**Fixed-wing VTOL survey drone**

**Background**
A surveying company maps power lines, pipelines and forests far from any airfield. Its multicopters stay up for less than an hour, and its aeroplanes need a strip. It wants an unmanned fixed-wing aircraft that takes off and lands vertically, for its own crews and partner firms. A small workshop for formed plastics, woodwork and light metalwork will build it.

**Goals**
- Take off from and land in a clearing, with four minutes of hover per flight.
- Survey at about 25 m/s.
- Fly five hours with a 7 kg payload, and eight with the standard camera turret alone.
- Stall no faster than 18 m/s at full mass.
- Travel in a van and go together in the field with hand tools.

**Constraints**
- Take-off mass: 35 kg at most, all included.
- Span up to 4.3 m and length up to 2.5 m; no piece longer than 2.2 m when taken apart.
- Loads: 3.8 g in flight and a 6 g landing, both at full mass.
- The standard turret weighs 1.5 kg. Its base is 92 mm across, with four M4 threads on a 50 mm square, and it reaches 190 mm below its seat. Other payloads use the same seat.
- One action on the ground must make all propulsion safe. Its control must lie at least 250 mm from any propeller.
- Outdoor use in light rain; the structure may reach 50 °C in the sun.
- 60 aircraft a year. This is a mid-priced tool: cost matters, but after mass and reliability.
- The workshop has no lay-up room for fibre laminates, and tooling must pay for itself at this volume.

---

Sizes are in mm. x runs along the span, y aft from 10 ahead of the wing root's leading edge and z up from the ground.

## What the flight asks
- Full weight is 35 × 9.81 = 343 N. At a guessed lift-to-drag ratio of 10, drag is 34 N, so 25 m/s takes 0.86 kW, or 1.3 kW at the shaft.
- Hover takes 8.75 kg of thrust from each of four rotors.
- Controls are sized at 35 m/s, where the dynamic pressure is 750 Pa.

## Decisions

**1. Petrol for distance, batteries for hover.** Five hours at 1.3 kW is 6.5 kWh. Packs hold 133 Wh in 0.83 kg, so batteries alone would weigh 40 kg. Petrol at 0.5 kg/kWh weighs 3.3 kg. A hovering machine would need 4.1 kW at the shafts throughout. So a 60 cc engine drives a pusher, and four fixed rotors work only at take-off and landing. Tilting rotors would save motors, but add pivots to the parts that must not fail.

**2. Two booms carry rotors and tail.** A single tail boom on the centre line would run into the 584 pusher. Booms at x = ±680 pass it, hold the rotors 948 apart fore and aft, and end in two fins joined by the tailplane. The 736 discs clear each other by 212. They hang below the booms, so their wake leaves freely, about 350 above the ground.

**3. Fuel at the balance point.** The rotors' midpoint is y = 114 and the tank's centre is y = 126, so burning fuel hardly shifts the balance. Packs and payload sit in the nose, the engine at the tail.

**4. Thin skins over a separate skeleton.** Without laminates, tubes take the bending and ABS skins give the shape, 0.8 thick on wings, booms and tail and 1.4 on the pod. Another millimetre of ABS on the wing panels would add 1.8 m² × 1.05 kg = 1.9 kg. Instead, 19 foam webs in each wing support the skin. Ribs are plywood; spruce rear spars close the sections ahead of the control surfaces.

**5. A wing that slides on.** A 32 × 2.2 tube in 7075 aluminium reaches 185 into each wing, and a 16 tube behind it sets the incidence. At 3.8 g each wing lifts 652 N, about 0.71 m outside the pod's side web: 463 N m over 1,437 mm³ is 322 MPa, before relief from the wing's own weight. The alloy yields near 460 MPa. One thumb screw locks each wing.

**6. A boom round one straight tube.** The spine is 20 × 40 × 1 aluminium. A rotor's peak thrust of 164 N, 440 ahead of the first boom bolt, gives 72 N m over 1,218 mm³, or 59 MPa. Full elevator at 35 m/s loads the tail with about 184 N, half on each boom 1.04 m behind the rear bolt: 79 MPa. Two M6 bolts, 170 apart, hold each boom.

**7. Landing gear as two leaf springs.** Bows of 6.35 thick 7075 taper towards the feet, so that the whole leaf bends. They leave the turret 120 of ground clearance before they bend. The front bow is 50 wide and the rear one 76. At 6 g, with the balance at the rotors' midpoint, a rear foot takes about 640 N, 275 outside the bolts. There the net section is 65 × 6.35² / 6 = 437 mm³, so it sees 403 MPa. A bow 66 wide would see 475 MPa, over the alloy's yield.

**8. Drives against their loads**

| Axis | Needs | Has |
|---|---|---|
| Lift rotor | 2.9 N m in hover | 3.3 continuous, 5.6 for a minute (16.7 kg of thrust) |
| Pusher | 2.1 N m at 6,000 rpm | 5 |
| Aileron | 750 Pa × 0.049 m² × 0.062 m × 0.3 = 0.7 N m | 0.8 continuous, 2.4 peak |
| Elevator, rudder | 0.4 and 0.2 N m | same servo |
| Throttle | about 0.4 N m | same servo |

Servo arm and horn are both 28 long, so each surface follows its servo one to one. Lift motors drive their propellers directly, on two sealed ball bearings each. The turret brings its own drives.

**9. Power and stopping.** Four 6 Ah packs give 44.4 V and 12 Ah. Each can give 150 A, and is asked for 140 at most. Hover draws about 125 A. Each side has its own 125 A fuse, and 150 A contacts at the field joints. Pulling one arming plug under the nose opens both the main switch and the ignition.

**10. A tank that comes out downwards.** The 10 litre tank is strapped to a cradle held by four screws, under the wing tubes. A screen, a foam seal and sealed grommets part it from the packs and avionics in front. The engine's electronics behind it are not parted off. The tail frame must be screened and sealed in the same way, the slots for the hatch's hooks included, with separate airing on each side. How leads, hoses and air then pass has to be worked out.

## How the families are made
- **Skins, pod shells, hatches:** vacuum-formed ABS, routed. Whether these forms and the tank's mould pay for themselves at 60 a year isn't shown yet. Every shell needs draft and an open side.
- **Frames, ribs, floors, webs:** laser-cut plywood and foam that locate each other with tabs and halved joints. The plywood gets two thin coats of varnish before it is bonded, with the bonding faces masked; they weigh about 0.1 kg.
- **Fairings, tips, covers, servo seats:** sintered PA12, where shapes are hollow, curved both ways or small and stepped. The root fairing is split to fit the printer.
- **Tubes:** sawn; joiner sleeves honed, joiners ground and hard anodised so that they slide.
- **Control surfaces:** sawn cedar.
- **Fittings:** milled, turned or laser-cut aluminium.
- **Tank:** rotationally moulded HDPE.
- **Bought:** engine, motors, controllers, propellers, servos, packs, avionics, connectors, hinges and rod ends.

## Wires and hoses
- Rotor current runs in 10 mm² wire through the wing roots to the booms, then in 4 mm² to a controller near each motor.
- Tail servo leads run inside the spines.
- Blind-mate connectors close as wings and booms go on; their sockets float 1 mm each way.
- Fuel runs from tank through filter and pump to the injector. The vent ends 30 below the belly.

## Assembly and service
1. Bond the pod's frames, webs and floors; add belly, gear, avionics, engine and deck.
2. Build each wing on its tubes in a jig, then close the skins.
3. Build each fin on its spine, thread on mounts and collars, and add the boom shells.
4. In the field: joiner, wings, booms with the tailplane between them, packs, hatches, propellers. The arming plug goes in last.
5. The control surfaces' servos come out through screwed covers, speed controllers from below, and the tank through the belly.

## Check against the brief
- **Four minutes of hover:** enough on paper; 80 % of 12 Ah at 125 A lasts 4.6 minutes. The 125 A is an estimate, and must be measured at full mass.
- **25 m/s:** power is ample, 1.3 kW of the engine's 5; to be tested.
- **Five hours with 7 kg within 35 kg: missed.** The budget of 24.9 kg without fuel, turret included, would allow it at 33.7 kg. The parts and their varnish add up to an estimated 27.7 kg, which makes 36.5 kg. About 5.5 kg of payload remains for five hours. Plastic and plywood cost this mass. 8 Ah packs would hover for 6 minutes, but take another 1.1 kg. Will 5.5 kg, less any tail ballast and what the tail frame's screen, more webs and a wider rear bow weigh, do for the buyer?
- **Eight hours with the turret:** needs about 5.2 kg of fuel, 32.9 kg in all; to be tested. A full tank holds 7.4 kg, and would just exceed 35 kg.
- **Stall at 18 m/s: missed at full mass.** 1.14 m² would need a lift coefficient of 1.52; I expect 19 to 20 m/s. The rotors help until the wing carries. A cure takes 1.14 × (20/18)² = 1.41 m² of wing and more mass; does the buyer want it?
- **Size:** met; 3.9 m span of 4.3 allowed, 2.27 m long of 2.5, longest piece 2.0 m of 2.2.
- **3.8 g:** the joiner holds on paper. The upper skin has almost no margin against buckling at full load and 50 °C; to be load-tested. The webs must leave 22 free, not 27: (27/22)² = 1.5 times the buckling strain. Where more of them can stand, clear of the leads and the aileron's servo, has to be worked out.
- **6 g landing:** not shown yet; the rear bow must be wider, then drop-tested. The rear bow sees 403 MPa, and the alloy yields near 460. With the balance 20 further aft a rear foot takes 673 N, which makes 423 MPa. That leaves 8 %, on an estimated balance; a bow 84 wide would see 377 MPa. A front foot takes (6 × 343 − 2 × 640) / 2 = 389 N, 258 outside the bolts: 383 MPa over 262 mm³. A front bow 44 wide would see 452 MPa, with hardly any margin.
- **Turret seat:** met in its sizes: four M4 holes on a 50 square, a 100 opening for the 92 base, and 120 free below its 190 reach. A 7 kg payload at 6 g pulls about 140 N on each of the two rear rubber mounts; to be tested, after their rating in tension is checked and larger ones are chosen if it is lower.
- **Stop control:** met; one plug, about 340 from the nearest disc, where 250 is asked.
- **Field assembly:** hand tools suffice; to be tried with a crew.
- **Light rain:** hatches are sealed, the plywood is varnished, as bare wood would soak up what gets in, and the lift motors have sealed bearings, as shields alone let water through; to be tested. The 9 mm holes over the motor screws and the 17 mm ones over the boom bolts face upwards, and still need plugs.
- **Cost:** not costed; parts, tooling and hours have to be priced for 60 a year.

Two more points stay open. Four rotors cannot hold the aircraft level if one fails. Four more would add 3 kg, and the buyer must choose. Without them, in hover everyone must stay outside a radius still to be worked out. A 7 kg payload moves the balance about 80 forward, so the aircraft must be rebalanced for it. How has to be worked out: tail ballast costs payload. The 6 Ah packs, 1.1 kg lighter than 8 Ah ones, leave the balance about 20 further aft. That helps with the heavy payload, but the balance with the turret alone has to be worked out as well.

Not yet in the model that follows, and all of it holds up release: tail frame, webs, rear bow, payload mounts, plugs, safe radius, balance, costs and the buyer's answers.

design.py (build123d, millimetres) builds the pieces and their assembly, and ends with product, the parts list, where each made piece names the folder of its shop programs. Its other words: bodies: what moves as one, the first standing still; joins: how the copies of a body hold; joints: a tree, each at 0 in the pose drawn; loops: pins that close a linkage; cables: drawn only; order: each copy with the way it comes from, and how far; show: about six seconds of the product at work; carries: the load of its use; yearly: how many are made in a year; spec: the ratings, loads, sizes and flows of such a product; drives: what moves each axis; tools: tool points with their payload; balances: it walks, flies, swims or balances. Part 1 of 6:

FILE: design.py
"""NGD-UV100: a twin-boom petrol survey aircraft that takes off on four electric rotors.

x runs along the span, y aft from the wing's leading edge, z up from the floor; left is -x.
"""
import functools
import math

from build123d import *


SIDES = (-1, 1)
HAND = {-1: "Left", 1: "Right"}
UP = (Align.CENTER, Align.CENTER, Align.MIN)
DOWN = (Align.CENTER, Align.CENTER, Align.MAX)
GLUE = 0.07  # bond line between a frame and its skin
RIM = 0.075  # half the bond line between two shells
PLAY = 0.1  # of a tube, pin or tab in its hole
PRINT_PLAY = 0.3  # of a pin in a printed hole
BUTT = 0.15  # between the end of a skin and what it meets
SEAM = 0.6  # gap round a hatch or cover
DRAFT = 2
SKIRT = 8  # a forming tool runs on this far below the rim
SKIN, POD_SKIN, COVER_T = 0.8, 1.4, 1.7
PLY, MID_PLY, THICK_PLY, FIREWALL_PLY = 3, 4, 6, 8
PILOT = 2.2  # for a 2.9 tapping screw
TAP_DRILL, TAPPED, CHAMFER = {3: 2.5, 4: 3.3, 5: 4.2, 6: 5}, 18, 0.5  # core holes, depth of a blind thread, lead-in

# Pod: y, half width, belly, deck, fullness above and below the seam (2 is an ellipse)
POD_ROWS = [(-755, 0, 318, 318, 2, 2), (-740, 33, 290, 341, 2, 2.1), (-705, 65, 272, 364, 2.1, 2.3), (-640, 101, 261, 391, 2.3, 2.7),
            (-550, 130, 258, 421, 2.7, 3.1), (-400, 153, 258, 466, 3, 3.5), (-200, 163, 258, 517, 3.5, 3.5), (30, 160, 259, 554, 4.4, 3.5),
            (200, 156, 260, 557, 4.4, 3.5), (370, 146, 263, 536, 3.8, 3.5), (500, 120, 292, 520, 3, 3), (680, 68, 364, 499, 2.4, 2.5)]
POD_NOSE, POD_NOSE_Z = POD_ROWS[0][0], POD_ROWS[0][2]
POD_RISE, POD_LENGTH = 4.5, 1410  # the seam climbs from the nose to the engine's axis
POD = Pos(0, POD_NOSE, POD_NOSE_Z) * Rot(POD_RISE, 0, 0)
# Hatches, along the seam from the nose: (half width, length) at the front, the middle and the rear
HATCH = {"front": [(100, 206), (117, 480), (120, 817)], "rear": [(108, 835), (98, 1120), (46, 1384)]}
HATCH_R = 16
LATCH_X, LATCH_REACH = {"front": 77, "rear": 30}, 26
LATCH_D, LATCH_H, LATCH_L = 9, 12, 10
LATCH_BAR = {"front": (4.5, 34), "rear": (3, 18)}  # thickness and depth
PEG_W, PEG_T, PEG_DROP, PEG_SLOPE = 20, 3, 14, {"front": 36, "rear": 28}  # a hatch slides off its tongue, aft and up
LEDGE_W, LEDGE_DROP, HATCH_SEAL = 9, 3.6, (5, 3.2)  # the deck is joggled under each hatch's rim; the hatch squeezes the soft foam on it by 31 %, with 0.06 N a mm
LEDGE_RAMP, LEDGE_BACK = (3.6, -0.6), 2.1  # how far out from the hatch the joggle begins and ends, and how much further its underside does
HATCH_RIB_Y, HATCH_RIB_H = {"battery": -430, "avionics": -170, "tank": 150, "tail": 360}, 14
# Stringers stiffen the hatches' long edges from frame to frame, and each hooks into the frame before it: the two frames, and x at each
STRINGERS = {"battery": ("nose", "battery", 87, 103), "avionics": ("battery", "front tank", 103, 108), "tank": ("deck", "rear tank", 96, 91), "pump": ("rear tank", "tail", 90, 69), "engine": ("tail", "firewall", 69, 28)}
STRINGER_H, HOOK_H, HOOK_SLOT, HATCH_SLIDE = 16, 8, 6, 28

# Frames by their front face, and their windows (x, z, width, height)
FRAME_Y = {"nose": -566, "battery": -309, "front tank": -23, "deck": 55, "rear tank": 272, "tail": 433, "firewall": 630}
FRAME_WINDOWS = {"nose": [(0, 291, 110, 36), (-54, 358, 48, 34), (54, 358, 48, 34)], "battery": [(0, 359, 210, 38), (-100, 305, 36, 26), (100, 305, 36, 26)], "front tank": [(0, 412, 196, 196)],
                 "deck": [(-50, 516, 60, 26), (50, 516, 60, 26)], "rear tank": [(0, 412, 196, 200)], "tail": [(0, 435, 196, 86), (0, 340, 160, 52)],
                 "firewall": [(-22, 438, 30, 30)]}  # the pusher draws the pod's warm air and fumes out through this one
DECK_BEAM_Z, WINDOW_R = 492, 12
# Shelves: from frame, to frame, top, thickness, half width in front and behind, tabs in front and behind
FLOOR_Z, WEB_X, TAB, NARROWEST_SLOT = 300, 114, 30, 0.75  # the last as a share of the frame's thickness
REAR_FLOOR_PLY, REAR_FLOOR_WINDOW = 10, (56, 104)  # the rear bow stands in the middle of this floor, whose face grain runs from frame to frame
SHELVES = {"battery tray": ("nose", "battery", 330, MID_PLY, 121, 128, 50, 80), "avionics floor": ("battery", "front tank", FLOOR_Z, THICK_PLY, 112, 112, 30, 30),
           "rear floor": ("rear tank", "tail", FLOOR_Z, REAR_FLOOR_PLY, 68, 68, 30, 30), "engine tray": ("tail", "firewall", 382, MID_PLY, 80, 52, 45, 26)}
TRAY_RAIL_X, TRAY_RAIL_H, TRAY_RAIL_TAB = 68, 28, 14  # two rails under the battery tray carry packs and payload to the frames, with 13 MPa in a 6 g landing
WEB_TABS_Z = (345, 465)
HANGER_T, HANGER_R, HANGER_BOLTS = 1.21, (24.5, 12), (34, 62, 90)  # the pod hangs from its sleeve by a metal strap on each side web; radii of head and foot, bolts below the sleeve
RAIL_Y, RAIL_W = (-620, 610), 14  # the longerons that carry the seam
LOOM_X, LOOM_Z = 133, {"front tank": (440, 352), "rear tank": (352,)}  # cable ways beside the tank
# The wires in the front tank frame's grommets: diameter, and how far out and up
LOOM_WAYS = {"plus": (6.5, 3.4, -2), "minus": (6.5, -3.4, -2), "wing": (5, 0, 3.7), "engine": (5, -2, -1), "antenna": (2.5, 1, 3.5), "whip": (2.5, 4, -1),
             "starter plus": (3.5, -2.5, 3.5), "starter minus": (3.5, -4.5, -0.5), "generator": (4, -0.5, -4)}
SEALED = {"wing": ("plus", "minus", "wing"), "left": ("engine", "antenna", "whip"), "right": ("starter plus", "starter minus", "generator", "whip")}
SCREEN_T, SCREEN_LAP, FRAME_SEAL_T, SEALANT_T = 0.5, 7, 5, 5  # a screen, a foam seal to the hatch and sealant round the wires keep petrol vapour out of the front bay
FIREWALL_HOLES, CAMERA_LEAD_Z, VENT_AT = [(-58, 0), (58, 0), (-14, -28), (8, 50)], 319, (0, 285)
VENT_DROP = 30  # the vent ends so far under the belly, where overflow falls clear of it

# Landing bows: station, half the flat under the belly, and width in the middle
BOWS = {"front": (-275, 75, 50), "rear": (354, 92, 76)}
BOW_TOP, BOW_R, BOW_T, BOW_FOOT_W, BOW_END = 256, 230, 6.35, 20, 5
BEARER_X, BOW_BOLT_Y, CUSHION_T = 50, 13, 3  # a bow rocks on two cushioned pads, and its bolts stand on the lines that it rocks about
GEAR_PAD = (24, 56, FLOOR_Z - THICK_PLY - CUSHION_T - BOW_TOP)
REAR_GEAR_PAD_H = FLOOR_Z - REAR_FLOOR_PLY - CUSHION_T - BOW_TOP
FOOT_D, FOOT_H, FOOT_BOSS, FOOT_SCREW_Z, FOOT_HOLE, BOW_HOLE = 34, 17, (11.6, 25), 11.5, 3.4, 5.5

# Tank, packs and avionics
TANK, TANK_R, TANK_WALL, TANK_Y, TANK_Z = (216, 280, 188), 24, 2.5, 126, 296
# The tank is strapped to a cradle, and drops out through the belly with it when four screws are undone
TANK_BAY, CRADLE_PLAY, TANK_PLAY = (2 * WEB_X, FRAME_Y["rear tank"] - FRAME_Y["front tank"] - PLY), 1, 3  # the bay; round the cradle; round the tank's corners
TANK_BLOCK, TANK_FIX, BLOCK_PEG = (22, 24), 6.5, (5, 14)  # a corner block's leg and height; its screw from the walls; its pegs' diameter and place
CRADLE_RAIL_X, CRADLE_RAIL_H, CRADLE_TAB, CRADLE_Y = 100, 17, 16, {"front": 1, "middle": TANK_Y, "rear": 251}
TRAY_T, TRAY_CORNER, TRAY_FIX, DRAIN_AT, DRAIN_D = 1, 20, 75, (0, -10), 6  # a petrol-proof tray closes the belly under the cradle; its open corners air the bay
NECK_Y, NECK_D, NECK_H, NECK_BORE = 192, 44, 20, 32
BUNG_SQUEEZE, CAP_PORTS, PUSH_IN_D = 0.8, {"feed": (-10, 0), "vent": (10, 0), "fill": (0, 10)}, 9
FILLER_AT, FILLER_D, FILLER_BODY, FILLER_STEM, FILLER_WAY = (36, 290), 10, (14, 34), 24, 20  # the valve is bolted through the rear floor, and passes the belly without touching it
STRAP_W, STRAP_T, TANK_STRAPS, PACK_STRAPS = 20, 1.2, (23, 229), (-475, -390)
PACK, PACK_Y, PACK_STOP = (55, 165, 49), -422, (5, 7, 12)  # the stops' ears, back and reach
PACK_LINER = (6, 3)  # foam at the sides and the ends, which gives to packs that are oversize or swell
MONITOR, MAIN_SWITCH, MAIN_SWITCH_AT = (50, 18, 10), (44, 80, 22), (-88, -245)
BUS_Y, BUS_GAP, BUS_BAR, BUS_Z, BUS_PITCH, BUS_FIX = -222, 28, (112, 14, 6.35), 9, 15, 50
BUS_HOLE, BUS_COVER, BUS_COVER_T, BUS_COVER_FIX = 3.4, (126, 60, 32), 1.2, 30
LUG_REACH, LUG_H, LUG_BARREL = 9, 14, {10: 7.6, 2.5: 4.8}  # outside diameter, by the wire's section
LUGS = {10: [(pole, k) for pole in SIDES for k in (0, 2, 3, 5)], 2.5: [(-1, 4), (1, 1), (1, 4)]}  # on the plus (-1) or minus (1) bar, the k-th from the left
BOARD, BOARD_AT, BOARD_HOLES, SPACER_HOLE = (120, 92, 1.6), (-48, -141), (110, 82), 3.4
BOARD_PORTS = {"switch": (-42, -39), "generator": (2, -39), "battery": (17, -39), "camera": (31, -39), "radio": (44, -39),
               "left wing": (-39, 39), "engine": (-18, 39), "autopilot": (8, 39), "right wing": (38, 39)}
RADIO, RADIO_AT = (70, 90, 22), (64, -140)
AUTOPILOT, AUTOPILOT_AT, GEL_PAD = (77, 46, 39), (0, -58), (18, 14, 6)
RECEIVER, RECEIVER_X = (40, 56, 16), 82
ECU, ECU_AT, IGNITION, IGNITION_AT = (74, 52, 24), (0, 470), (62, 40, 24), (0, 526)
PUMP_Y, FILTER_Y, PUMP_FIX, PUMP_HOLE = 404, 318, 56, 4.5
PANEL_Y, PANEL_Z, PANEL, PANEL_WALL, PANEL_T = -620, 272, (88, 36), 1.6, 2
NOSE_HATCH, NOSE_HATCH_R, NOSE_HATCH_FIX, PANEL_RING = (120, 92), 10, 6, (7, 3, 4)  # the panel unscrews, and lets a hand into the nose; its ring's lap, ledge and thickness
SWITCH_X, SWITCH_TAGS, ARMING_X, ARMING = -4, 4.7, 25, (22, 10, 14)
MASTER_X, MASTER, MASTER_D, MASTER_TAGS = -28, (16, 29, 18), 12, 18
PACK_PLUG, PACK_PLUG_Z, PACK_POLES = (26, 13, 18), 434, 13
FUSE, FUSE_FIX, FUSE_EAR, FUSE_POSTS, FUSE_Z, ENGINE_FUSE_AT = (56, 20, 18), 33, 3, 42, 394, (92, -236)
WING_FUSE_Z = 461
NOSE_LEADS = (124, 364)  # x and z of the hoses and leads from the nose, beside the packs

# Antennas and pitot tube
ANTENNA_D, ANTENNA_H, ANTENNA_REACH, ANTENNA_Z = 27, 72, 32, {"nose": 386, "tail": 507}
ANTENNA_JACK, COAX_PLUG = (4, 18), (7, 13, 26)  # diameter and depth; diameter, from and to
WHIP_AT, WHIP_D, WHIP_L = (85, 540), 7, 56
PITOT_Y, PITOT_H, PITOT_L, PITOT_D = -680, 24, 70, 4

CAMERA_Y, CAMERA_BASE_D, CAMERA_DROP, CAMERA_R, CAMERA_FIX = -390, 92, 131, 58, 25
CAMERA_PLATE_T, DAMPER = 2.28, (15, 15, 4, 10)  # diameter, height, thread, stud
KEY_WAY_D = 16  # holes in the belly under the dampers' nuts
LANYARDS, LANYARD_Z = {"nose": (20, -523), "battery": (-20, -324)}, 318  # from the plate to these frames
DAMPERS_AT = [(x, y) for x in (-50, 50) for y in (-522, -324)]
CAMERA_Z = SHELVES["battery tray"][2] - MID_PLY - DAMPER[1] - CAMERA_PLATE_T

# Engine, measured aft from its back plate
ENGINE_Y, ENGINE_Z, ENGINE_FIX, ENGINE_PLATE = 712, 430, 35, 5
ENGINE = Pos(0, ENGINE_Y, ENGINE_Z)
BUFFER = (20, 15, 5, 18)  # diameter, height, thread, stud
STANDOFF_D, STANDOFF_L = 11, ENGINE_Y - FRAME_Y["firewall"] - FIREWALL_PLY - BUFFER[1]
CYLINDER_Y, EXHAUST_X, EXHAUST_Z, EXHAUST_FIX = {-1: 32, 1: 46}, 73, -32, 25
THROTTLE_X, THROTTLE_Y, THROTTLE_ARM = 22, -32, 18
STARTER_D, STARTER_Y, STARTER_Z = 36, (36, 88), 56
HUB_Y, HUB_T, HUB_PCD, PUSHER_ANGLE = 143, 22, 29, 10.5
PROP_WASHER, PROP_PILOT, SPINNER_L = (50, 4), 10.2, 50
# Blades: radius, leading edge ahead of the axis, chord, twist, thickness
PUSHER_BLADE = [(12, 17, 36, 14, 12), (50, 17, 38, 28, 11), (100, 21, 47, 23, 8), (160, 22, 47, 16, 6), (220, 18, 40, 12, 4.5), (268, 12, 27, 10, 3), (292, 3, 9, 9, 1.5)]
LIFT_BLADE = [(12, 11, 22, 0, 6), (38, 14, 31, 9, 6), (72, 22, 62, 16, 5), (110, 26, 76, 16, 4.5), (170, 23, 67, 12.5, 4), (240, 18, 50, 9.5, 3), (305, 13, 36, 7.5, 2.2), (345, 7, 24, 6.5, 1.6), (368, -2, 8, 6, 1)]

# Wing
SPAN, WING_ROOT, WING_END = 3900, 175, 1794
ROOT_CHORD, END_CHORD, SPAR_AT = 380, 210, 0.3  # the spar's line is unswept
WING_THICK, WING_CAMBER, TRAILING = 0.145, 0.02, 1  # section
WING_INCIDENCE = 4.5
WING = Pos(0, 10, 515) * Rot(-WING_INCIDENCE, 0, 0)
TIP_ROWS = [(28, 3, 204, 1), (57, 10, 195, 4), (86, 22, 181, 12), (111, 37, 163, 21), (131, 54, 141, 31), (145, 72, 116, 40), (153, 90, 89, 46), (SPAN / 2 - WING_END, 106, 61, 49)]  # out, aft, chord, rise
TIP_SPIGOT, TIP_HOLLOW, TIP_WALL, PRINT_WALL = 8, 1936, 1.2, 1.4
# Tubes: diameter, wall, inner end, outer end
ROOT_TUBE, OUTER_SPAR, TIP_SPAR, REAR_SLEEVE = (35, 1.4, WING_ROOT, 720), (32, 1, 630, 1343), (16, 1, 1115, 1700), (18, 0.9, WING_ROOT, 423)
POD_SLEEVE, JOINER, REAR_JOINER = (34, 0.9, -174.5, 174.5), (32, 2.2, -360, 360), (16, 1, -245, 245)
JOINER_FLOAT, ROOT_RIB_T = 0.5, MID_PLY  # from the joiner's end to its stop
SPAR, TIP_SPAR_AT, REAR_PIN, WING_LOCK, WING_PLUG = (SPAR_AT * ROOT_CHORD, 4.3), (146, 4.3), (245, 4.3), (68, 5), (170, 4.3)  # y, z in the section
LOCK_FLANGE, LOCK_BARREL = (8, 6), (4.95, 6 + ROOT_RIB_T)  # radius, length
LOCK_SLEEVE, LOCK_SLEEVE_FLANGE, LOCK_BORE, LOCK_L = 8, (9, 2), 5.5, 75  # the lock screw clamps a sleeve against the nut, metal on metal
# The root fitting takes the pitching torque from the root tube to the rear sleeve, with 130 MPa at 95 N m
FITTING_T, FITTING_R, FITTING_WINDOW = 3, (23, 15), (45, 14, 5)  # its radii round tube and sleeve; length, height and corners
FITTING_HUB, FITTING_EAR, ROOT_PIN, ROOT_PIN_AT = (20, 20), (5, 20), (5, 8), (12, 16.4)  # radius, length; radius, from the axis; diameter, length; along the hub, from its axis
RIB_X = (WING_ROOT, 420, 890, 1115, 1340, 1530, 1697)
# Foam webs from skin to skin, by x and y of their ends
# The upper skin is free over 27 at most where it is flat and strained, and buckles at 0.5 % or more. The spars shorten it by 0.16 % at 50 C, and 3.8 g by 0.34 % at most.
WEB_ROOT, WEB_IN, WEB_OUT = 200, 670, 690  # the webs begin beyond the root fitting, and stop on both sides of the hardpoint
WEBS = {"nose": ((WEB_ROOT, 32), (1697, 68)), "inner nose": ((WEB_ROOT, 63), (WEB_IN, 69)), "front root": ((WEB_ROOT, 94), (WEB_IN, 94)), "root cap": ((WEB_ROOT, 114), (WEB_IN, 114)),
        "rear root": ((WEB_ROOT, 134), (WEB_IN, 134)), "inner middle": ((WEB_ROOT, 164.5), (WEB_IN, 162)), "inner aft": ((WEB_ROOT, 195), (WEB_IN, 191)), "inner rear": ((WEB_ROOT, 226), (WEB_IN, 222)),
        "long rear": ((WEB_ROOT, 261), (890, 256)), "long aft": ((WEB_ROOT, 295), (890, 280)), "trailing": ((WEB_ROOT, 335), (890, 302)),
        "outer nose": ((WEB_OUT, 69), (1115, 74)), "front outer": ((WEB_OUT, 94), (1697, 94)), "outer cap": ((722, 114), (1270, 114)), "short middle": ((1346, 114), (1697, 114)),
        "rear outer": ((WEB_OUT, 134), (1697, 134)), "long middle": ((WEB_OUT, 162), (1697, 160)), "tip": ((WEB_OUT, 191), (1697, 183)), "short rear": ((WEB_OUT, 224), (1340, 208))}
CAP_WEBS = {"root cap": ROOT_TUBE, "outer cap": OUTER_SPAR}  # these stand on a spar, under the upper skin only
WEB_T, WEB_LAP, WEB_PLAY = 5, 6, 0.4  # where a web crosses a rib, the rib is notched so deep from above and the web from below
WEB_HOLE, WEB_HOLE_PITCH = 0.6, 38  # lightening holes take this share of a web's height
SERVO_WEBS, SERVO_BAY, SERVO_BAY_Z = ("tip", "short rear"), (-58, 16), 9.5  # these webs bridge the aileron's servo and its lead, from and to so far from the link, and so high
TAPE_T, TAPE_RUN, TAPE_W = 0.3, 0.16, 16  # glass tape behind a leading edge's seam, and behind a boom's
SEAM_TAPE_Y, FIN_TAPE_Z = (-448, 1128), {"upper": (27, 276), "lower": (-121, -27)}
FAIRING_ROWS, FAIRING_SPLIT, FAIRING_FACE = [(150, 4, 8, 2, -1), (135, 14, 30, 5, -3), (105, 20, 45, 6, -5)], 133, 2  # x, and how nose, chord, thickness and height flare
# Field joints: blind-mate drawer connectors. Each plug is screwed down, and each socket floats on two bushes
PLUG, PLUG_FLANGE, PLUG_FIX, PLUG_TONGUE = (42, 15, 6.5), (66, 2.5), 28, (37, 10.5, 12)  # shell, from the flange's seat; flange; its holes from the middle; tongue
PLUG_SEATS, PLUG_BACK = 14, {"plug": (2, 9), "socket": (7, 15)}  # between the two flanges' seats, which leaves 1 between the shells; how far shell and terminals stand behind a seat
PLUG_POLES, PLUG_POST, PLUG_TAGS = {"signal": -14, "minus": 4, "plus": 16}, 7, (12, 8)  # sleeved solder terminals, which take their leads from behind or from the side
PLUG_FLOAT, FLOAT_BUSH = 1, (4.4, 2.7, 9, 0.8)  # each way; the bush's barrel and flange, by diameter and length

# Control surfaces: chord, thickness, length, link's place, hinges' places (from the inner end; a rudder's from its top)
AILERON, ELEVATOR, RUDDER = (62, 19, 790, 130, (60, 395, 730)), (50, 14, 661, 265, (50, 330, 610)), (50, 12, 412, 145.5, (35, 215, 375))
AILERON_X, AILERON_Z, ELEVATOR_X = 900, 3.8, 2
HINGE_GAP, HINGE_D, HINGE_L, REAR_SPAR_T = 1, 4.8, 14, 6
HORN_T, HORN_TAB, HORN_SLOT = 3.04, (8, 28), 3.175
ARM, LINK = 28, 70  # servo arm and horn are alike, so each linkage is a parallelogram
SERVO, SERVO_AXIS, SERVO_UP, SERVO_DOWN = (35.5, 15), 8, 8.5, 22  # 15 mm case, 25-tooth spline
SERVO_EARS, SERVO_FIX, SERVO_EAR_Z = (50, 6.4, 2), 44, -7.5  # flat lugs, whose screws face the hatch
SERVO_SEAT, SEAT_PEG, SERVO_PLUG, SERVO_PLUG_Z = (7.4, 7.5, 9), 3, (8, 4, 6), -17
SERVO_TO_ROD, ROD_L = 18, 44
SERVO_HATCH, COVER_TAB, COVER_FIX, COVER_SCREW = (-18, 38, 24), (8, 8.5, 6), 4.5, 2.2  # from, to, half length; a tab's width, reach and depth

# Booms: y, half width, underside, top, fullness above and below the seam
BOOM_X, BOOM_Z, BOOM_PITCH = 680, 440, 1
BOOM_ROWS = [(-478, 0, 0, 0, 2, 2), (-465, 17, -15, 13, 2, 2), (-435, 34, -26, 24, 2.1, 2.2), (-395, 44, -31, 31, 2.2, 2.4), (-355, 47, -32, 34, 2.2, 2.5),
             (-300, 41, -32, 36, 2.3, 2.5), (-220, 30, -31, 38, 2.7, 2.8), (-120, 26, -30, 39, 3.2, 3), (400, 26, -30, 39, 3.2, 3), (490, 33, -31, 39, 2.4, 2.7),
             (588, 45, -32, 39, 1.9, 2.5), (690, 33, -31, 38, 2.5, 2.7), (800, 27, -29, 35, 3, 3), (1150, 24, -25, 25, 2.8, 2.8)]
BOOM_END = 1140
CONE_ROWS = [(1190, 23.5, 24), (1240, 22, 23), (1290, 18.5, 17)]  # y, half width, half height
SPINE, SPINE_R, SPINE_Y = (20, 40, 1), 2, (-420, 1360)  # it runs on into the fin and round its spar
SPINE_PLAY, MOUNT_PLAY = 0.6, 0.4  # in all, of raw tube that holds +-0.3 in its windows; from a bent mount to each of its pins; adhesive fills both
SPINE_PIN, TAIL_LEAD_Y = (3, 30), (160, 1318)  # pins lie on the neutral axis; where the tail's leads go in at the side and out at the top
CONE_HOLLOW = 1196
FORMER_Y, BOOM_LEAD_X = {"nose": (-412,), "middle": (-90, 320), "rear": (850,)}, 17
ROTOR_Y = (-360, 588)
ROTOR_ANGLE = {(-1, 0): 76, (-1, 1): 117, (1, 0): 98, (1, 1): 155}
PAD_D, PAD_Z, PAD_R = 82, -43, 3  # the round seat over each motor
MOTOR_Z, MOTOR_D, MOTOR_H, MOTOR_FIX, KEY_HOLE = -44, 91, 31, 12.4, 9  # four M4 on a 35 circle
MOUNT, MOUNT_T, MOUNT_R, MOUNT_VENT_Z = (38, 60, 69), 2.28, 2.5, 15
LIFT_HUB, LIFT_PCD, CLAMP_T = (36, 8), 23, 2.66
ESC, ESC_Y, ESC_FIX, ESC_EAR = (32, 84, 14), (-170, 400), 48, (10, 2, 8)  # an ear's width, thickness and depth below the lid
ESC_Z, ESC_CLIP = -SPINE[1] / 2 - 0.8, (10, 2, 12)  # the clip's length, wall and legs
POST_Y, POST_SEAT, POST_TOP, BOLT_SEAT, BOLT_HOLE = (80, 250), 13, 64, 72, 17
POST_D, POST_SHANK, POST_LEAD, BOLT_CLEAR, BOLT_HEAD = POST_SEAT - 2 * PLAY, (9, 3), (1.8, 3), 6.6, 11  # the shank's diameter and length; the lead-in's taper and length
COLLAR_T, COLLAR_WALL, COLLAR_TOP = 12.7, 5.6, 36  # each post stands on a collar round the spine
HARDPOINT_T, HARDPOINT_Y, HARDPOINT_R, BOOM_PLUG = 16, (68, 262), 4.5, (175, 41)
SOCKET_ARCH, SOCKET_TAPPED = (47, 75), 9  # the hardpoint spans the socket's terminals, so wide and so high
SADDLE_W, SADDLE_Y, SADDLE_FOOT, SADDLE_RAMP = 46, (-12, 280), 29, 38

# Fins, in the boom's frame: z, leading edge, chord, thickness
FIN_ROWS = [(-130, 1320, 195, 22), (-26, 1200, 315, 32), (26, 1200, 315, 32), (285, 1325, 190, 22)]
FIN_CAP, FIN_END_GAP = 24, 1.5
FIN_SPAR, FIN_SPAR_Y, FIN_RIB_Z, FIN_BLOCK = (12, 1, -128, 283), 1345, (-23, 20), ((95, 119), (1276, 1380))
FIN_LEAD_Y, FIN_BLOCK_WAYS = 1307, (1332, 1358)
FIN_ON_BOOM = Rot(0, -90, 0)  # a fin is drawn lying flat, its height along x and its +z side to the left
RUDDER_HINGE_Y = FIN_ROWS[0][1] + FIN_ROWS[0][2] - RUDDER[0]
RUDDER_TOP = FIN_ROWS[-1][0] - FIN_END_GAP

# Tailplane
TAIL_CHORD, TAIL_THICK, TAIL_END = 185, 25, 662
TAIL_AT, TAIL_INCIDENCE = (1254, 108), 2  # leading edge, in the boom's frame
# The spar fills the section and is bonded to both skins. Full elevator bows it by 20 and shortens the skin by 0.14 %, 50 C by 0.16 %; between the webs it buckles at 0.4 %
TAIL_SPAR, TAIL_SPAR_Y, TAIL_PLUG_Y, TAIL_DOWEL_Y, TAIL_RIB_X = (22, 0.8, THICK_PLY - TAIL_END, TAIL_END - THICK_PLY), 35, 66, 115, (-460, -1.5, 457)
TAIL_WEB_Y, TAIL_WEB_X, TAIL_LEAD_X = {"front": 71, "rear": 100}, {"middle": (-221, 221), "outer": (283, 645)}, 610  # they stop at the servos; the leads cross them here
TAIL_SEAT, TAIL_SPIGOT, TAIL_PLUG_D, TAIL_DOWEL, DOWEL_SLOT = 6, 12, 10, 6, 2
TAIL_BUSH, TAIL_BUSH_FLANGE, TAIL_BUSH_DEPTH, TAIL_BUSH_RECESS = (16, 23), (19, 2), 14, 10  # the tail screw clamps this bush to the spigot, metal on metal
BLOCK_SEAT = TAIL_BUSH[1] / 2 - TAIL_BUSH_FLANGE[1]
DOWEL_L, DOWEL_TAPPED = 35, 6  # a screw and washer on the dowel's end keep the fin on as well
TAIL_SOCKET = (5, 14)  # its mouth and its back, beyond the tailplane's end
SPIGOT_BODY, SPIGOT_NOSE = (TAIL_SPAR[0] / 2 - TAIL_SPAR[1] - PLAY / 2, 20), ((TAIL_SPIGOT - PLAY) / 2, BOOM_X - TAIL_BUSH[1] / 2 + TAIL_BUSH_DEPTH - TAIL_SPAR[3])  # radius, length
SPIGOT_HOLLOW = (8, 12)  # radius, depth
TAIL_ON_BOOM = Pos(0, *TAIL_AT) * Rot(-TAIL_INCIDENCE, 0, 0)
ELEVATOR_HINGE_Y = TAIL_CHORD - ELEVATOR[0]


# Catalogue parts
ROD_END_FEMALE_D = 3  # bore in the ball (H7)
ROD_END_FEMALE_TH = 3  # thread
ROD_END_FEMALE_B = 6  # ball width
ROD_END_FEMALE_C = 4.5  # eye width
ROD_END_FEMALE_HEAD = 12  # eye diameter
ROD_END_FEMALE_BALL = 7.94  # ball diameter
ROD_END_FEMALE_H = 21  # ball's centre to the end of the shank
ROD_END_FEMALE_TL = 10  # thread length
ROD_END_FEMALE_NECK = 6.5  # shank diameter
ROD_END_FEMALE_AF = 7  # hexagon across flats
ROD_END_FEMALE_HEX = 3  # hexagon length
HEXAGON_STANDOFF_M = 3  # thread, major diameter
HEXAGON_STANDOFF_L = 12  # length
HEXAGON_STANDOFF_AF = 5.5  # width across flats
HEXAGON_STANDOFF_DEPTH = 6.0  # thread depth from each end; half of L where it runs right through
LOCK_WASHER = {4: (4.3, 7, 0.5), 5: (5.3, 9, 0.6), 6: (6.4, 10, 0.7)}  # bore, diameter, thickness
WASHER, LARGE_WASHER = {3: (3.2, 7, 0.5), 4: (4.3, 9, 0.8), 5: (5.3, 10, 1)}, (5.3, 15, 1.2)
FIREWALL_BUSH, SMALL_BUSH = (17, 14.4, FIREWALL_PLY), (9, 7, 3)  # hole, bore, length
RUBBER_GROMMET_HOLE = 20  # hole in the panel
RUBBER_GROMMET_T = 3  # panel thickness
RUBBER_GROMMET_BORE = 15  # bore, for the cable
RUBBER_GROMMET_OD = 25  # flange diameter
RUBBER_GROMMET_F = 2  # flange thickness, each side
RUBBER_GROMMET_H = 7  # height over all
RUBBER_GROMMET_SKIN = 0  # skin that closes the bore at the outer face, 0 if open


# ---------------------------------------------------------------- places

def spot(frame, x, y, z):
    return (frame * Pos(x, y, z)).position


def way(frame, x, y, z):
    return spot(frame, x, y, z) - frame.position


def aim(origin, z_dir, x_dir=None):
    return Plane(origin=origin, x_dir=x_dir, z_dir=z_dir).location


def four(d):
    return PolarLocations(d / 2, 4).local_locations


def boom_frame(side):
    return Pos(side * BOOM_X, 0, BOOM_Z) * Rot(-BOOM_PITCH, 0, 0)


def fin_frame(side):
    return boom_frame(side) * FIN_ON_BOOM


def tail_on_fin(y):
    """Where a point of the tailplane's chord meets a fin."""
    p = spot(TAIL_ON_BOOM, 0, y, 0)
    return p.Z, p.Y


def aileron_frame(side):
    """In the wing: on the hinge at the link, x along the hinge and y down the middle of the aileron."""
    sweep = math.atan((1 - SPAR_AT) * (ROOT_CHORD - END_CHORD) / (WING_END - WING_ROOT))
    _, nose, chord, *_ = wing_station(AILERON_X)
    droop = math.degrees(math.atan(AILERON_Z / AILERON[0]))
    return Pos(side * AILERON_X, nose + chord - AILERON[0] / math.cos(sweep), AILERON_Z) * Rot(0, 0, -side * math.degrees(sweep)) * Rot(-droop, 0, 0) * Pos(side * AILERON[3], 0, 0)


def elevator_frame(side):
    return Pos(side * (ELEVATOR_X + ELEVATOR[3]), ELEVATOR_HINGE_Y, 0)


def rudder_frame(side):
    """In the fin, turned so that the horn looks inboard."""
    return Pos(RUDDER_TOP - RUDDER[3], RUDDER_HINGE_Y, 0) * Rot(0, 90 + 90 * side, 0)


def servo_frame(side, aft):
    """In a linkage's frame: on the servo's axis, z along its output and x along its case."""
    return aim((-side * SERVO_TO_ROD, -LINK, 0), (side, 0, 0), (0, aft, 0))


TAIL = boom_frame(0) * TAIL_ON_BOOM
HARDPOINT = WING.inverse() * boom_frame(1)
THROTTLE = ENGINE * Pos(THROTTLE_X, THROTTLE_Y, 0) * Rot(0, 180, 0)
SERVO_SOCKET = aim((SERVO[0] - SERVO_AXIS, 0, SERVO_PLUG_Z), (1, 0, 0), (0, 0, 1))


# ---------------------------------------------------------------- lofted bodies: pod and booms

def blend(rows, y):
    """The row at y, on curves that never overshoot the given rows and close in a round nose."""
    knots = [math.sqrt(r[0] - rows[0][0]) for r in rows]
    s = math.sqrt(max(y - rows[0][0], 0))
    k = min(sum(s >= v for v in knots), len(rows) - 1) - 1
    h, t, out = knots[k + 1] - knots[k], (s - knots[k]) / (knots[k + 1] - knots[k]), []
    for column in list(zip(*rows))[1:]:
        rates = [(b - a) / (q - p) for a, b, p, q in zip(column, column[1:], knots, knots[1:])]
        slopes = [rates[0], *(2 * p * q / (p + q) if p * q > 0 else 0 for p, q in zip(rates, rates[1:])), rates[-1]]
        out.append((1 + 2 * t) * (1 - t) ** 2 * column[k] + t * (1 - t) ** 2 * h * slopes[k] + t * t * (3 - 2 * t) * column[k + 1] + t * t * (t - 1) * h * slopes[k + 1])
    return out


def pod_seam(y):
    return POD_NOSE_Z + (y - POD_NOSE) * math.tan(math.radians(POD_RISE))


def hull_row(rows, y, inset=0.0):
    """Half width, seam, underside, top and the two fullnesses at y, measured inset inside the skin."""
    near = [(blend(rows, y + inset * math.sin(a)), inset * math.cos(a)) for a in ([k * math.pi / 24 for k in range(-12, 13)] if inset else [0])]
    seam = pod_seam(y) if rows is POD_ROWS else 0
    half, low, top = min(r[0] - d for r, d in near), max(r[1] + d for r, d in near), min(r[2] - d for r, d in near)
    # the inside is a little fuller than the outside, so that the wall is even round the shoulder
    fullness = [1 / (1 / n - inset * (1 - 2 ** (1 / n - 0.5)) / math.log(2) / max((half + high) / 2, 10)) for n, high in zip(blend(rows, y)[3:], (top - seam, seam - low))]
    return half, seam, low, top, *fullness


def arch(row, up, y=0.0):
    """Half of a section, from +x over the top (up = 1) or under the belly (-1) to -x."""
    half, seam, low, top, n_top, n_low = row
    high, n = (top - seam, n_top) if up > 0 else (low - seam, n_low)
    lean, points = min(math.tan(math.radians(DRAFT)) * abs(high), half / 4), []
    for k in range(17):
        c, s = math.cos(k * math.pi / 16), abs(math.sin(k * math.pi / 16))
        r = (abs(c) ** n + s ** n) ** (-1 / n)
        points.append(Vector((half - lean * r * s) * r * c, y, seam + high * r * s))
    return Edge.make_spline(points, [Vector(-lean, 0, rise) * (math.pi / 16) for rise in (high, -high)], parameters=list(range(17)), scale=False)


def hull_point(rows, x, y, up=1, inset=0.0):
    """The point of the skin that lies over or under x, y."""
    edge, a, b = arch(hull_row(rows, y, inset), up, y), 0.0, 1.0
    curve = edge.geom_adaptor()
    for _ in range(30):
        a, b = ((a + b) / 2, b) if curve.Value(8 * (a + b)).X() > x else (a, (a + b) / 2)
    return Vector(curve.Value(16 * a))


def hull_normal(rows, x, y, up=1):
    at = hull_point(rows, x, y, up)
    return (hull_point(rows, x + 1, y, up) - at).cross(hull_point(rows, x, y + 1, up) - at).normalized() * up


@functools.cache
def hull(name, up, inset=0.0, skirt=0.0):
    """The upper or lower half of the pod or a boom, solid. With an inset it is the room inside; a skirt runs on past the seam."""
    rows = POD_ROWS if name == "pod" else BOOM_ROWS
    nose, count, wires = rows[0][0] + inset + 0.1, 90 if name == "pod" else 130, []
    for y in [nose + (rows[-1][0] - nose) * math.sin(math.pi / 2 * k / count) ** 2 for k in range(count + 1)]:
        half, seam, *rest = hull_row(rows, y, inset)
        edge = arch((half, seam + up * RIM, *rest), up, y)
        a, b = edge.start_point(), edge.end_point()
        flare = math.tan(math.radians(DRAFT)) * skirt
        foot = [b + Vector(-flare, 0, -up * skirt), a + Vector(flare, 0, -up * skirt)] if skirt else []
        wires.append(Wire([edge, *Wire.make_polygon([b, *foot, a], close=False).edges()]))
    return Solid.make_loft(wires)


@functools.cache
def hull_shell(name, up, wall):
    """That half as a thin shell: the outer and the inner loft, closed along the rim and across the open end."""
    faces, rim, end, corners = [], [], [], []
    for body in (hull(name, up), hull(name, up, wall)):
        nose, *sides, tail = body.faces().sort_by(Axis.Y)
        floor, skin = sorted(sides, key=lambda face: face.area)
        chord = floor.edges().sort_by(Axis.Y)[-1]
        faces += [nose, skin]
        rim += [edge for edge in floor.edges() if not edge.is_same(chord)]
        end += [edge for edge in tail.edges() if not edge.is_same(chord)]
        corners.append([Vector(v) for v in chord.vertices().sort_by(Axis.X)])
    across = [Edge.make_line(a, b) for a, b in zip(*corners)]
    return Solid(Shell([*faces, Face(Wire(rim + across)), Face(Wire(end + across))])).fix()


# ---------------------------------------------------------------- aerofoils: wing, fins and tailplane

def foil_point(s, up, chord, thick, camber=0.0, inset=0.0):
    """A point (aft, high) of a NACA four-digit section; s runs from 0 at the nose to 1 at the trailing edge."""
    def at(v):
        body = 5 * thick * (0.2969 * v - 0.126 * v ** 2 - 0.3516 * v ** 4 + 0.2843 * v ** 6 - 0.1036 * v ** 8) + TRAILING / 2 * v * v
        return Vector(chord * v * v, 4 * camber * v * v * (1 - v * v) + up * body)
    along = (at(s + 1e-4) - at(s - 1e-4)).normalized()
    return at(s) + Vector(along.Y, -along.X) * up * inset


def foil_run(station, y, up, inset=0.0):
    """How far along its run the section's upper or lower side reaches y."""
    _, nose, chord, thick, camber, _ = station
    a, b = 0.0, 1.0
    for _ in range(24):
        a, b = ((a + b) / 2, b) if nose + foil_point((a + b) / 2, up, chord, thick, camber, inset).X < y else (a, (a + b) / 2)
    return a


def foil_z(station, y, up, inset=0.0):
    """Height of the section's upper or lower side at y."""
    return station[5] + foil_point(foil_run(station, y, up, inset), up, *station[2:5], inset).Y


def foil_edge(station, up, inset=0.0, last=1.0):
    """One side of the section at a station (x, leading edge, chord, thickness, camber, rise)."""
    x, nose, chord, thick, camber, rise = station
    points = [foil_point(last * k / 20, up, chord, thick, camber, inset) for k in range(21)]
    return Edge.make_spline([Vector(x, nose + p.X, rise + p.Y) for p in points], parameters=list(range(21)))


def foil_half_wire(station, up, inset=0.0):
    """Half of a section. With an inset it is the room inside, and runs on past the chord plane."""
    edge = foil_edge(station, up, inset)
    a, b = edge.start_point(), edge.end_point()
    foot = [Vector(b.X, b.Y + SKIRT, -up * SKIRT), Vector(a.X, a.Y - math.tan(math.radians(DRAFT)) * SKIRT, -up * SKIRT)] if inset else [Vector(b.X, b.Y, 0)]
    return Wire([edge, *Wire.make_polygon([b, *foot, a], close=False).edges()])


def foil_half(stations, up, inset=0.0):
    return Solid.make_loft([foil_half_wire(station, up, inset) for station in stations], ruled=True)


def foil_wire(station, inset=0.0, last=1.0):
    """A whole section, cut off square at the fraction last of its run."""
    top, low = (foil_edge(station, up, inset, last) for up in (1, -1))
    return Wire([top, Edge.make_line(top.end_point(), low.end_point()), low])


def foil_body(stations, inset=0.0, last=1.0, ruled=True):
    return Solid.make_loft([foil_wire(station, inset, last) for station in stations], ruled)


def foil_to(stations, y, inset):
    """The room inside a surface, from its nose back to y."""
    return Solid.make_loft([foil_wire(station, inset, foil_run(station, y, 1, inset)) for station in stations], True)


def foil_bay(stations, front, rear, inset):
    """The room inside a surface between two values of y; it keeps 10 behind the nose."""
    def section(station):
        first = max(front, station[1] + 10)
        ys = [first + (rear - first) * k / 6 for k in range(7)]
        top, low = (Edge.make_spline([Vector(station[0], y, foil_z(station, y, up, inset)) for y in ys], parameters=list(range(7))) for up in (1, -1))
        return Wire([top, Edge.make_line(top.end_point(), low.end_point()), low, Edge.make_line(low.start_point(), top.start_point())])
    return Solid.make_loft([section(station) for station in stations], True)


def nose_tape(*stations):
    def section(station):
        outer, inner = ([foil_edge(station, up, SKIN + GLUE + t, TAPE_RUN) for up in SIDES] for t in (0, TAPE_T))
        return Wire([*outer, *inner, *(Edge.make_line(a.end_point(), b.end_point()) for a, b in zip(outer, inner))])
    return Solid.make_loft([section(station) for station in stations], True)


def inner_z(frame, x, y, up):
    """Height, in a frame that lies askew in the wing, of the bond line under the skin."""
    z = 0.0
    for _ in range(4):
        p = spot(frame, x, y, z)
        z += foil_z(wing_station(p.X), p.Y, up, SKIN + GLUE) - p.Z
    return z


def wing_station(x):
    chord = ROOT_CHORD + (END_CHORD - ROOT_CHORD) * (abs(x) - WING_ROOT) / (WING_END - WING_ROOT)
    return x, SPAR_AT * (ROOT_CHORD - chord), chord, WING_THICK * chord, WING_CAMBER * chord, 0


def tip_stations():
    nose = wing_station(WING_END)[1]
    return [wing_station(WING_END)] + [(WING_END + out, nose + aft, chord, WING_THICK * chord, WING_CAMBER * chord, rise) for out, aft, chord, rise in TIP_ROWS]


def fin_station(z):
    a, b = next(((a, b) for a, b in zip(FIN_ROWS, FIN_ROWS[1:]) if z <= b[0]), FIN_ROWS[-2:])
    return z, *(u + (v - u) * (z - a[0]) / (b[0] - a[0]) for u, v in zip(a[1:], b[1:])), 0, 0


def cap_stations(end):
    """The rounded top (end = 1) or foot (-1) of a fin."""
    out = []
    for angle in (0, 15, 30, 45, 60, 72, 82):
        z, nose, chord, thick, _, _ = fin_station(FIN_ROWS[-1 if end > 0 else 0][0] + end * FIN_CAP * math.sin(math.radians(angle)))
        full = math.cos(math.radians(angle))
        out.append((z, nose + 42 * (1 - full), chord - 52 * (1 - full), thick * full, 0, 0))
    return out


def tail_station(x):
    return x, 0, TAIL_CHORD, TAIL_THICK, 0, 0


# ---------------------------------------------------------------- shapes that many pieces share

def flat(sketch, thickness):
    with BuildPart() as plate:
        extrude(sketch, amount=thickness, dir=(0, 0, 1))
    return plate.part


def tube(d, wall, start, end, lead_in=0):
    with BuildPart() as length:
        with BuildSketch(Plane.YZ.offset(start)):
            Circle(d / 2)
            Circle(d / 2 - wall, mode=Mode.SUBTRACT)
        extrude(amount=end - start)
        if lead_in:
            chamfer(length.edges().filter_by(GeomType.CIRCLE).group_by(SortBy.RADIUS)[-1], lead_in)
    return length.part


def turned(*outline):
    """A body of revolution about z, from (radius, z) corners."""
    with BuildPart() as body:
        with BuildSketch(Plane.XZ):
            Polygon(*outline, align=None)
        revolve(axis=Axis.Z)
    return body.part


def other_hand(part):
    with BuildPart() as other:
        mirror(part, about=Plane.YZ)
    return other.part


def foil_shell(outer, room, up):
    with BuildPart() as half:
        add(outer)
        split(bisect_by=Plane.XY.offset(up * RIM), keep=Keep.TOP if up > 0 else Keep.BOTTOM)
        add(room, mode=Mode.SUBTRACT)
    return half.part


def routed(formed, *openings):
    """A formed shell, with its openings routed from above."""
    with BuildPart() as half:
        add(formed)
        for sketch in openings:
            extrude(sketch, amount=300, both=True, mode=Mode.SUBTRACT)
    return half.part


def cut_from(formed, plan):
    with BuildPart() as cover:
        extrude(plan, amount=300, both=True)
        add(formed, mode=Mode.INTERSECT)
    return cover.part


def cut_off(line, *far):
    """What lies between a trimming line and the far corners."""
    return Face(Wire.make_polygon([*line, *far]))


def hull_section(rows, y, thickness, skin):
    """The outline that fits inside the skin on both faces of a frame."""
    a, b = (hull_row(rows, v, skin + GLUE) for v in (y, y + thickness))
    row = (min(a[0], b[0]), (a[1] + b[1]) / 2, max(a[2], b[2]), min(a[3], b[3]), min(a[4], b[4]), min(a[5], b[5]))
    return Plane.XZ.to_local_coords(Face(Wire([arch(row, 1), arch(row, -1)])))


def rib_section(station, rear):
    """The outline of a rib, from the nose back to y = rear (top, bottom); x is aft and y up."""
    top, low = (foil_edge((0, *station[1:]), up, SKIN + GLUE, foil_run(station, y, up, SKIN + GLUE)) for up, y in zip((1, -1), rear))
    return Plane.YZ.to_local_coords(Face(Wire([top, Edge.make_line(top.end_point(), low.end_point()), low])))

def rib(station, rear, holes=(), windows=(), servo=None, web=4, taped=False, notches=()):
    """holes: ((y, z), diameter); windows: (from, to); servo: (its axis, the way its case points); taped: its nose makes room for the tape; notches: (y, floor) for foam webs."""
    with BuildSketch() as outline:
        add(rib_section(station, rear))
        if taped:
            with Locations((station[1] + TAPE_RUN ** 2 * station[2] + 1.5, 0)):
                Rectangle(40, 100, align=(Align.MAX, Align.CENTER), mode=Mode.SUBTRACT)
        for centre, d in holes:
            with Locations(centre):
                Circle(d / 2, mode=Mode.SUBTRACT)
        for y, z in notches:
            with Locations((y, z)):
                Rectangle(WEB_T + WEB_PLAY, 20, align=(Align.CENTER, Align.MIN), mode=Mode.SUBTRACT)
        for a, b in windows:
            top, low = (pick(foil_z(station, y, up, SKIN + web) for y in (a + 3, b - 3)) for pick, up in ((min, 1), (max, -1)))
            with Locations(((a + b) / 2, (top + low) / 2)):
                RectangleRounded(b - a, top - low, min(b - a, top - low) / 2 - 1, mode=Mode.SUBTRACT)
        if servo:
            add(servo_window(*servo), mode=Mode.SUBTRACT)
    return outline.sketch


def servo_middle(aft=1):
    return aft * (SERVO[0] / 2 - SERVO_AXIS)


def servo_window(axis, aft, z=0, out=-1):
    """It is open on the side (out) where the servo lifts out, and has a hole for the peg of each seat."""
    with BuildSketch() as window:
        with Locations((axis + servo_middle(aft), z)):
            with Locations((0, out * SERVO[1] / 2)):
                Rectangle(SERVO[0] + 0.6, 2 * SERVO[1] + 0.4)
            with Locations(*[(e * SERVO_FIX / 2, -out * (SERVO_EARS[2] + SERVO_SEAT[1]) / 2) for e in SIDES]):
                Circle((SEAT_PEG + PLAY) / 2)
    return window.sketch


def make_servo_seat():  # bonded to the rib, behind a servo's lug
    wide, high, long = SERVO_SEAT
    with BuildPart() as seat:
        Box(wide, high, long, align=DOWN)
        Cylinder(SEAT_PEG / 2, PLY - 0.2, align=UP)
        with Locations(aim((0, 0, SERVO_EAR_Z + PLY), (0, 1, 0))):
            Cylinder(PILOT / 2, high, mode=Mode.SUBTRACT)
    return seat.part


def servo_hatch(frame, side, aft, grow=0.0):
    """Plan of the opening over a servo. With grow under 0 it is the cover, which is notched for the arm."""
    x0, x1, low, high, notch = SERVO_HATCH[0] - grow, SERVO_HATCH[1] + grow, -SERVO_HATCH[2] - grow, SERVO_HATCH[2] + grow, SERVO_UP + 1.5
    corners = [(x0, low), (x1, low), (x1, high), *([(17, high), (17, notch), (x0, notch)] if grow else [(x0, high)])]
    with BuildSketch() as plan:
        Polygon(*[tuple(spot(frame * servo_frame(side, aft), x, 0, z))[:2] for x, z in corners], align=None)
        fillet(plan.vertices(), 3 + grow)
    return plan.sketch


def cover_screws(station, up, frame, side, aft):
    """Two opposite corners of a servo cover: z out of the skin, x toward the nearer end of the hatch."""
    def on_foil(x, z):
        p = spot(frame * servo_frame(side, aft), x, 0, z)
        return Vector(p.X, p.Y, foil_z(station(p.X), p.Y, up))
    places = []
    for end, edge in zip(SIDES, SERVO_HATCH):
        x, z = edge - end * COVER_FIX, end * (SERVO_HATCH[2] - COVER_FIX)
        along = on_foil(x, z + end * COVER_FIX) - on_foil(x, z)
        normal = along.cross(on_foil(x + 1, z + end * COVER_FIX) - on_foil(x - 1, z + end * COVER_FIX))
        places.append(aim(on_foil(x, z), normal * math.copysign(1, up * normal.Z), along))
    return places


def servo_cover(half, station, up, frame, side, aft):
    """Lies flush in the skin of a surface, and is grooved for the servo's rib."""
    servo_rib = frame * servo_frame(side, aft) * Pos(0, 0, -PLY / 2) * Box(2 * SERVO_EARS[0], 60, PLY + 2 * PLAY)
    screws = cover_screws(station, up, frame, side, aft)
    with BuildPart() as cover:
        add(cut_from(foil_shell(half(up), half(up, COVER_T, 5), up), servo_hatch(frame, side, aft, -SEAM)))
        add(servo_rib & half(up, SKIN, 5), mode=Mode.SUBTRACT)
        with Locations(*screws):
            Cylinder(COVER_SCREW / 2 + 0.25, 4 * COVER_T, mode=Mode.SUBTRACT)
    return cover.part


def make_cover_tab():  # bonded under the skin; a servo cover is screwed to it
    wide, reach, deep = COVER_TAB
    inner, step, outer, seat, bond = COVER_FIX - reach, COVER_FIX, COVER_FIX + reach, -COVER_T - 0.02, -SKIN - GLUE
    with BuildPart() as tab:
        with BuildSketch(Plane.XZ):
            Polygon((inner, seat), (inner, seat - deep), (step, seat - deep), (outer, bond - 2), (outer, bond), (step, bond), (step, seat), align=None)
        extrude(amount=wide / 2, both=True)
        Hole(0.75 * COVER_SCREW / 2)
    return tab.part


# ---------------------------------------------------------------- pod

def frame_thickness(name):
    return FIREWALL_PLY if name == "firewall" else PLY


def frame_back(name):
    return FRAME_Y[name] + frame_thickness(name)


def in_pod(x, y, up):
    """Plan position, along the seam, of a point of the pod's skin."""
    p = spot(POD.inverse(), *hull_point(POD_ROWS, x, y, up))
    return p.X, p.Y


def pod_shell(up):
    return POD.inverse() * hull_shell("pod", up, POD_SKIN)


def pod_end():
    return cut_off([(-120, POD_LENGTH), (120, POD_LENGTH)], (120, POD_LENGTH + 60), (-120, POD_LENGTH + 60))


def hatch_plan(which, grow=0.0):
    (x0, y0), (x1, y1), (x2, y2) = HATCH[which]
    with BuildSketch() as plan:
        with BuildLine():
            for s in SIDES:
                ThreePointArc((s * (x0 + grow), y0 - grow), (s * (x1 + grow), y1), (s * (x2 + grow), y2 + grow))
            Line((-x0 - grow, y0 - grow), (x0 + grow, y0 - grow))
            Line((-x2 - grow, y2 + grow), (x2 + grow, y2 + grow))
        make_face()
        fillet(plan.vertices(), HATCH_R + grow)
    return plan.sketch


def hatch_rim(which, inner, outer):
    with BuildSketch() as rim:
        add(hatch_plan(which, outer))
        add(hatch_plan(which, inner), mode=Mode.SUBTRACT)
    return rim.sketch


def hatch_half(y):
    """Half the width of the hatch that lies over y."""
    which = "front" if y < FRAME_Y["deck"] else "rear"
    return (hatch_plan(which) & Face.make_rect(400, 2 * PLY, Plane((0, in_pod(HATCH[which][1][0], y, 1)[1], 0)))).bounding_box().max.X


def antenna_y(frame):
    return FRAME_Y[frame] - ANTENNA_REACH if frame == "nose" else frame_back(frame) + ANTENNA_REACH


def antenna_hole(frame):  # a bead of silicone seals it
    with BuildSketch() as hole:
        with Locations(in_pod(0, antenna_y(frame), 1)):
            Circle(ANTENNA_D / 2 + SEAM)
    return hole.sketch


def deck_openings():
    return [*(hatch_plan(which, -LEDGE_W) for which in HATCH), antenna_hole("nose")]


def on_skin(x, y, up=1):
    """A place on the pod's deck or belly, z along the normal."""
    return aim(hull_point(POD_ROWS, x, y, up), hull_normal(POD_ROWS, x, y, up))


def pitot_place():
    return aim(hull_point(POD_ROWS, 0, PITOT_Y), (0, 0, 1), (1, 0, 0))


def latch_frame(which):
    return "deck" if which == "front" else "firewall"


def latch_place(which, side):
    return on_skin(side * LATCH_X[which], FRAME_Y[latch_frame(which)] - LATCH_REACH)


def deck_holes():
    """Holes drilled in the deck: place (z out of the skin), diameter and depth."""
    holes = [(on_skin(s * WHIP_AT[0], WHIP_AT[1]) * Pos(0, 0, 3), 6, 8) for s in SIDES] + [(pitot_place() * Pos(0, 0, 5), 6, 12)]
    leads = [((WING_PLUG[0] + aft, WING_PLUG[1]), d) for aft, d in ((PLUG_POLES["signal"], 18), ((PLUG_POLES["minus"] + PLUG_POLES["plus"]) / 2, 25))]
    for s in SIDES:
        holes += [(WING * aim((s * WING_ROOT, *at), (s, 0, 0)), d, 70) for at, d in ((SPAR, POD_SLEEVE[0] + 1), (REAR_PIN, REAR_JOINER[0] + 1), (WING_LOCK, LOCK_SLEEVE + 1), *leads)]
    return [(POD.inverse() * place, d, depth) for place, d, depth in holes]


def latch_holes(which):
    return [(POD.inverse() * latch_place(which, s) * Pos(0, 0, 2), 4.5, 7) for s in SIDES]


def under_deck(x, along, depth):
    """So far under the deck's skin, square to it, at a place of the plan."""
    y = along + POD_NOSE
    for _ in range(4):
        y += along - in_pod(x, y, 1)[1]
    return spot(POD.inverse(), *(hull_point(POD_ROWS, x, y) - hull_normal(POD_ROWS, x, y) * depth))


def round_hatch(which, *section):
    """A section swept round a hatch. Its corners: how far outside the hatch's edge, and how deep."""
    plan, faces = hatch_plan(which), []
    for edge in plan.edges():
        count = 7 + int(edge.length / 50)
        row = [(edge @ (k / count), (edge % (k / count)).cross(Vector(0, 0, 1))) for k in range(count + 1)]
        outward = math.copysign(1, row[0][1].dot(row[0][0] - plan.bounding_box().center()))
        rails = [Edge.make_spline([under_deck(*tuple(p + n * outward * out)[:2], depth) for p, n in row], parameters=list(range(count + 1))) for out, depth in section]
        faces += [Face.make_surface_from_curves(a, b) for a, b in zip(rails, [*rails[1:], rails[0]])]
    return Solid(Shell(faces)).fix()


def ramp_at(depth):
    return LEDGE_RAMP[0] + (LEDGE_RAMP[1] - LEDGE_RAMP[0]) * depth / LEDGE_DROP


def ledge_underside():
    """From within the skin, inward."""
    low = LEDGE_DROP + POD_SKIN
    return [*((ramp_at(depth) + LEDGE_BACK, depth) for depth in (0.6 * POD_SKIN, low)), *((k * (LEDGE_W + 2) / 2, low) for k in (-1, -2))]


def make_pod_deck():
    under, brink = ledge_underside(), ramp_at(0.3 * POD_SKIN)
    top = [*((out, LEDGE_DROP) for out, _ in under[:1:-1]), *((ramp_at(depth), depth) for depth in (LEDGE_DROP, 0.15 * POD_SKIN))]
    with BuildPart() as deck:
        add(routed(pod_shell(1), pod_end(), antenna_hole("nose"), *(hatch_plan(which, -POD_SKIN) for which in HATCH)))
        for which in HATCH:
            add(round_hatch(which, (brink, -POD_SKIN), (brink, LEDGE_DROP), (-LEDGE_W / 2, LEDGE_DROP), (-LEDGE_W / 2, -POD_SKIN)), mode=Mode.SUBTRACT)
            add(routed(round_hatch(which, *under, *top), hatch_plan(which, -LEDGE_W)))
        for place, d, depth in deck_holes():
            with Locations(place):
                Cylinder(d / 2, depth, align=DOWN, mode=Mode.SUBTRACT)
    return deck.part


def hatch_seal(which):
    wide, thick = HATCH_SEAL
    outer, top = LEDGE_RAMP[1] - SEAM, LEDGE_DROP - thick
    return round_hatch(which, (outer, top), (outer, LEDGE_DROP), (outer - wide, LEDGE_DROP), (outer - wide, top))


def bearers(which):
    return [(s * BEARER_X, BOWS[which][0]) for s in SIDES]


def tank_way(grow=0.0):
    """Plan of the belly's opening under the tank, between the side webs and the tank frames."""
    x, (y0, y1) = TANK_BAY[0] / 2 + grow, (TANK_Y + e * (TANK_BAY[1] / 2 + grow) for e in SIDES)
    with BuildSketch() as plan:
        with BuildLine():
            for y in (y0, y1):
                ThreePointArc(*[in_pod(k * x, y, -1) for k in (-1, 0, 1)])
            for s in SIDES:
                Line(in_pod(s * x, y0, -1), in_pod(s * x, y1, -1))
        make_face()
        if grow:
            chamfer(plan.vertices(), TRAY_CORNER)
        else:
            fillet(plan.vertices(), 2)
    return plan.sketch


def nose_hatch(grow=0.0):
    with BuildSketch() as plan:
        with Locations(in_pod(0, PANEL_Y, -1)):
            RectangleRounded(*(v + 2 * grow for v in NOSE_HATCH), NOSE_HATCH_R + grow)
    return plan.sketch


def belly_openings():  # air comes in at the holes under the dampers, and leaves round the gear pads
    with BuildSketch() as openings:
        with Locations(*[in_pod(*at, -1) for which in BOWS for at in bearers(which)]):
            RectangleRounded(GEAR_PAD[0] + 6, GEAR_PAD[1] + 8, 4)
        for places, d in (([(0, CAMERA_Y)], CAMERA_BASE_D + 8), ([VENT_AT], SMALL_BUSH[0] + PLAY), (DAMPERS_AT, KEY_WAY_D), ([FILLER_AT], FILLER_WAY)):
            with Locations(*[in_pod(*at, -1) for at in places]):
                Circle(d / 2)
    return [openings.sketch, nose_hatch(), tank_way()]


def make_pod_belly():
    return routed(pod_shell(-1), pod_end(), *belly_openings())


def panel_screws():
    return [on_skin(*at, -1) for at in square(0, PANEL_Y, *(v / 2 - NOSE_HATCH_FIX - 1 for v in NOSE_HATCH))]
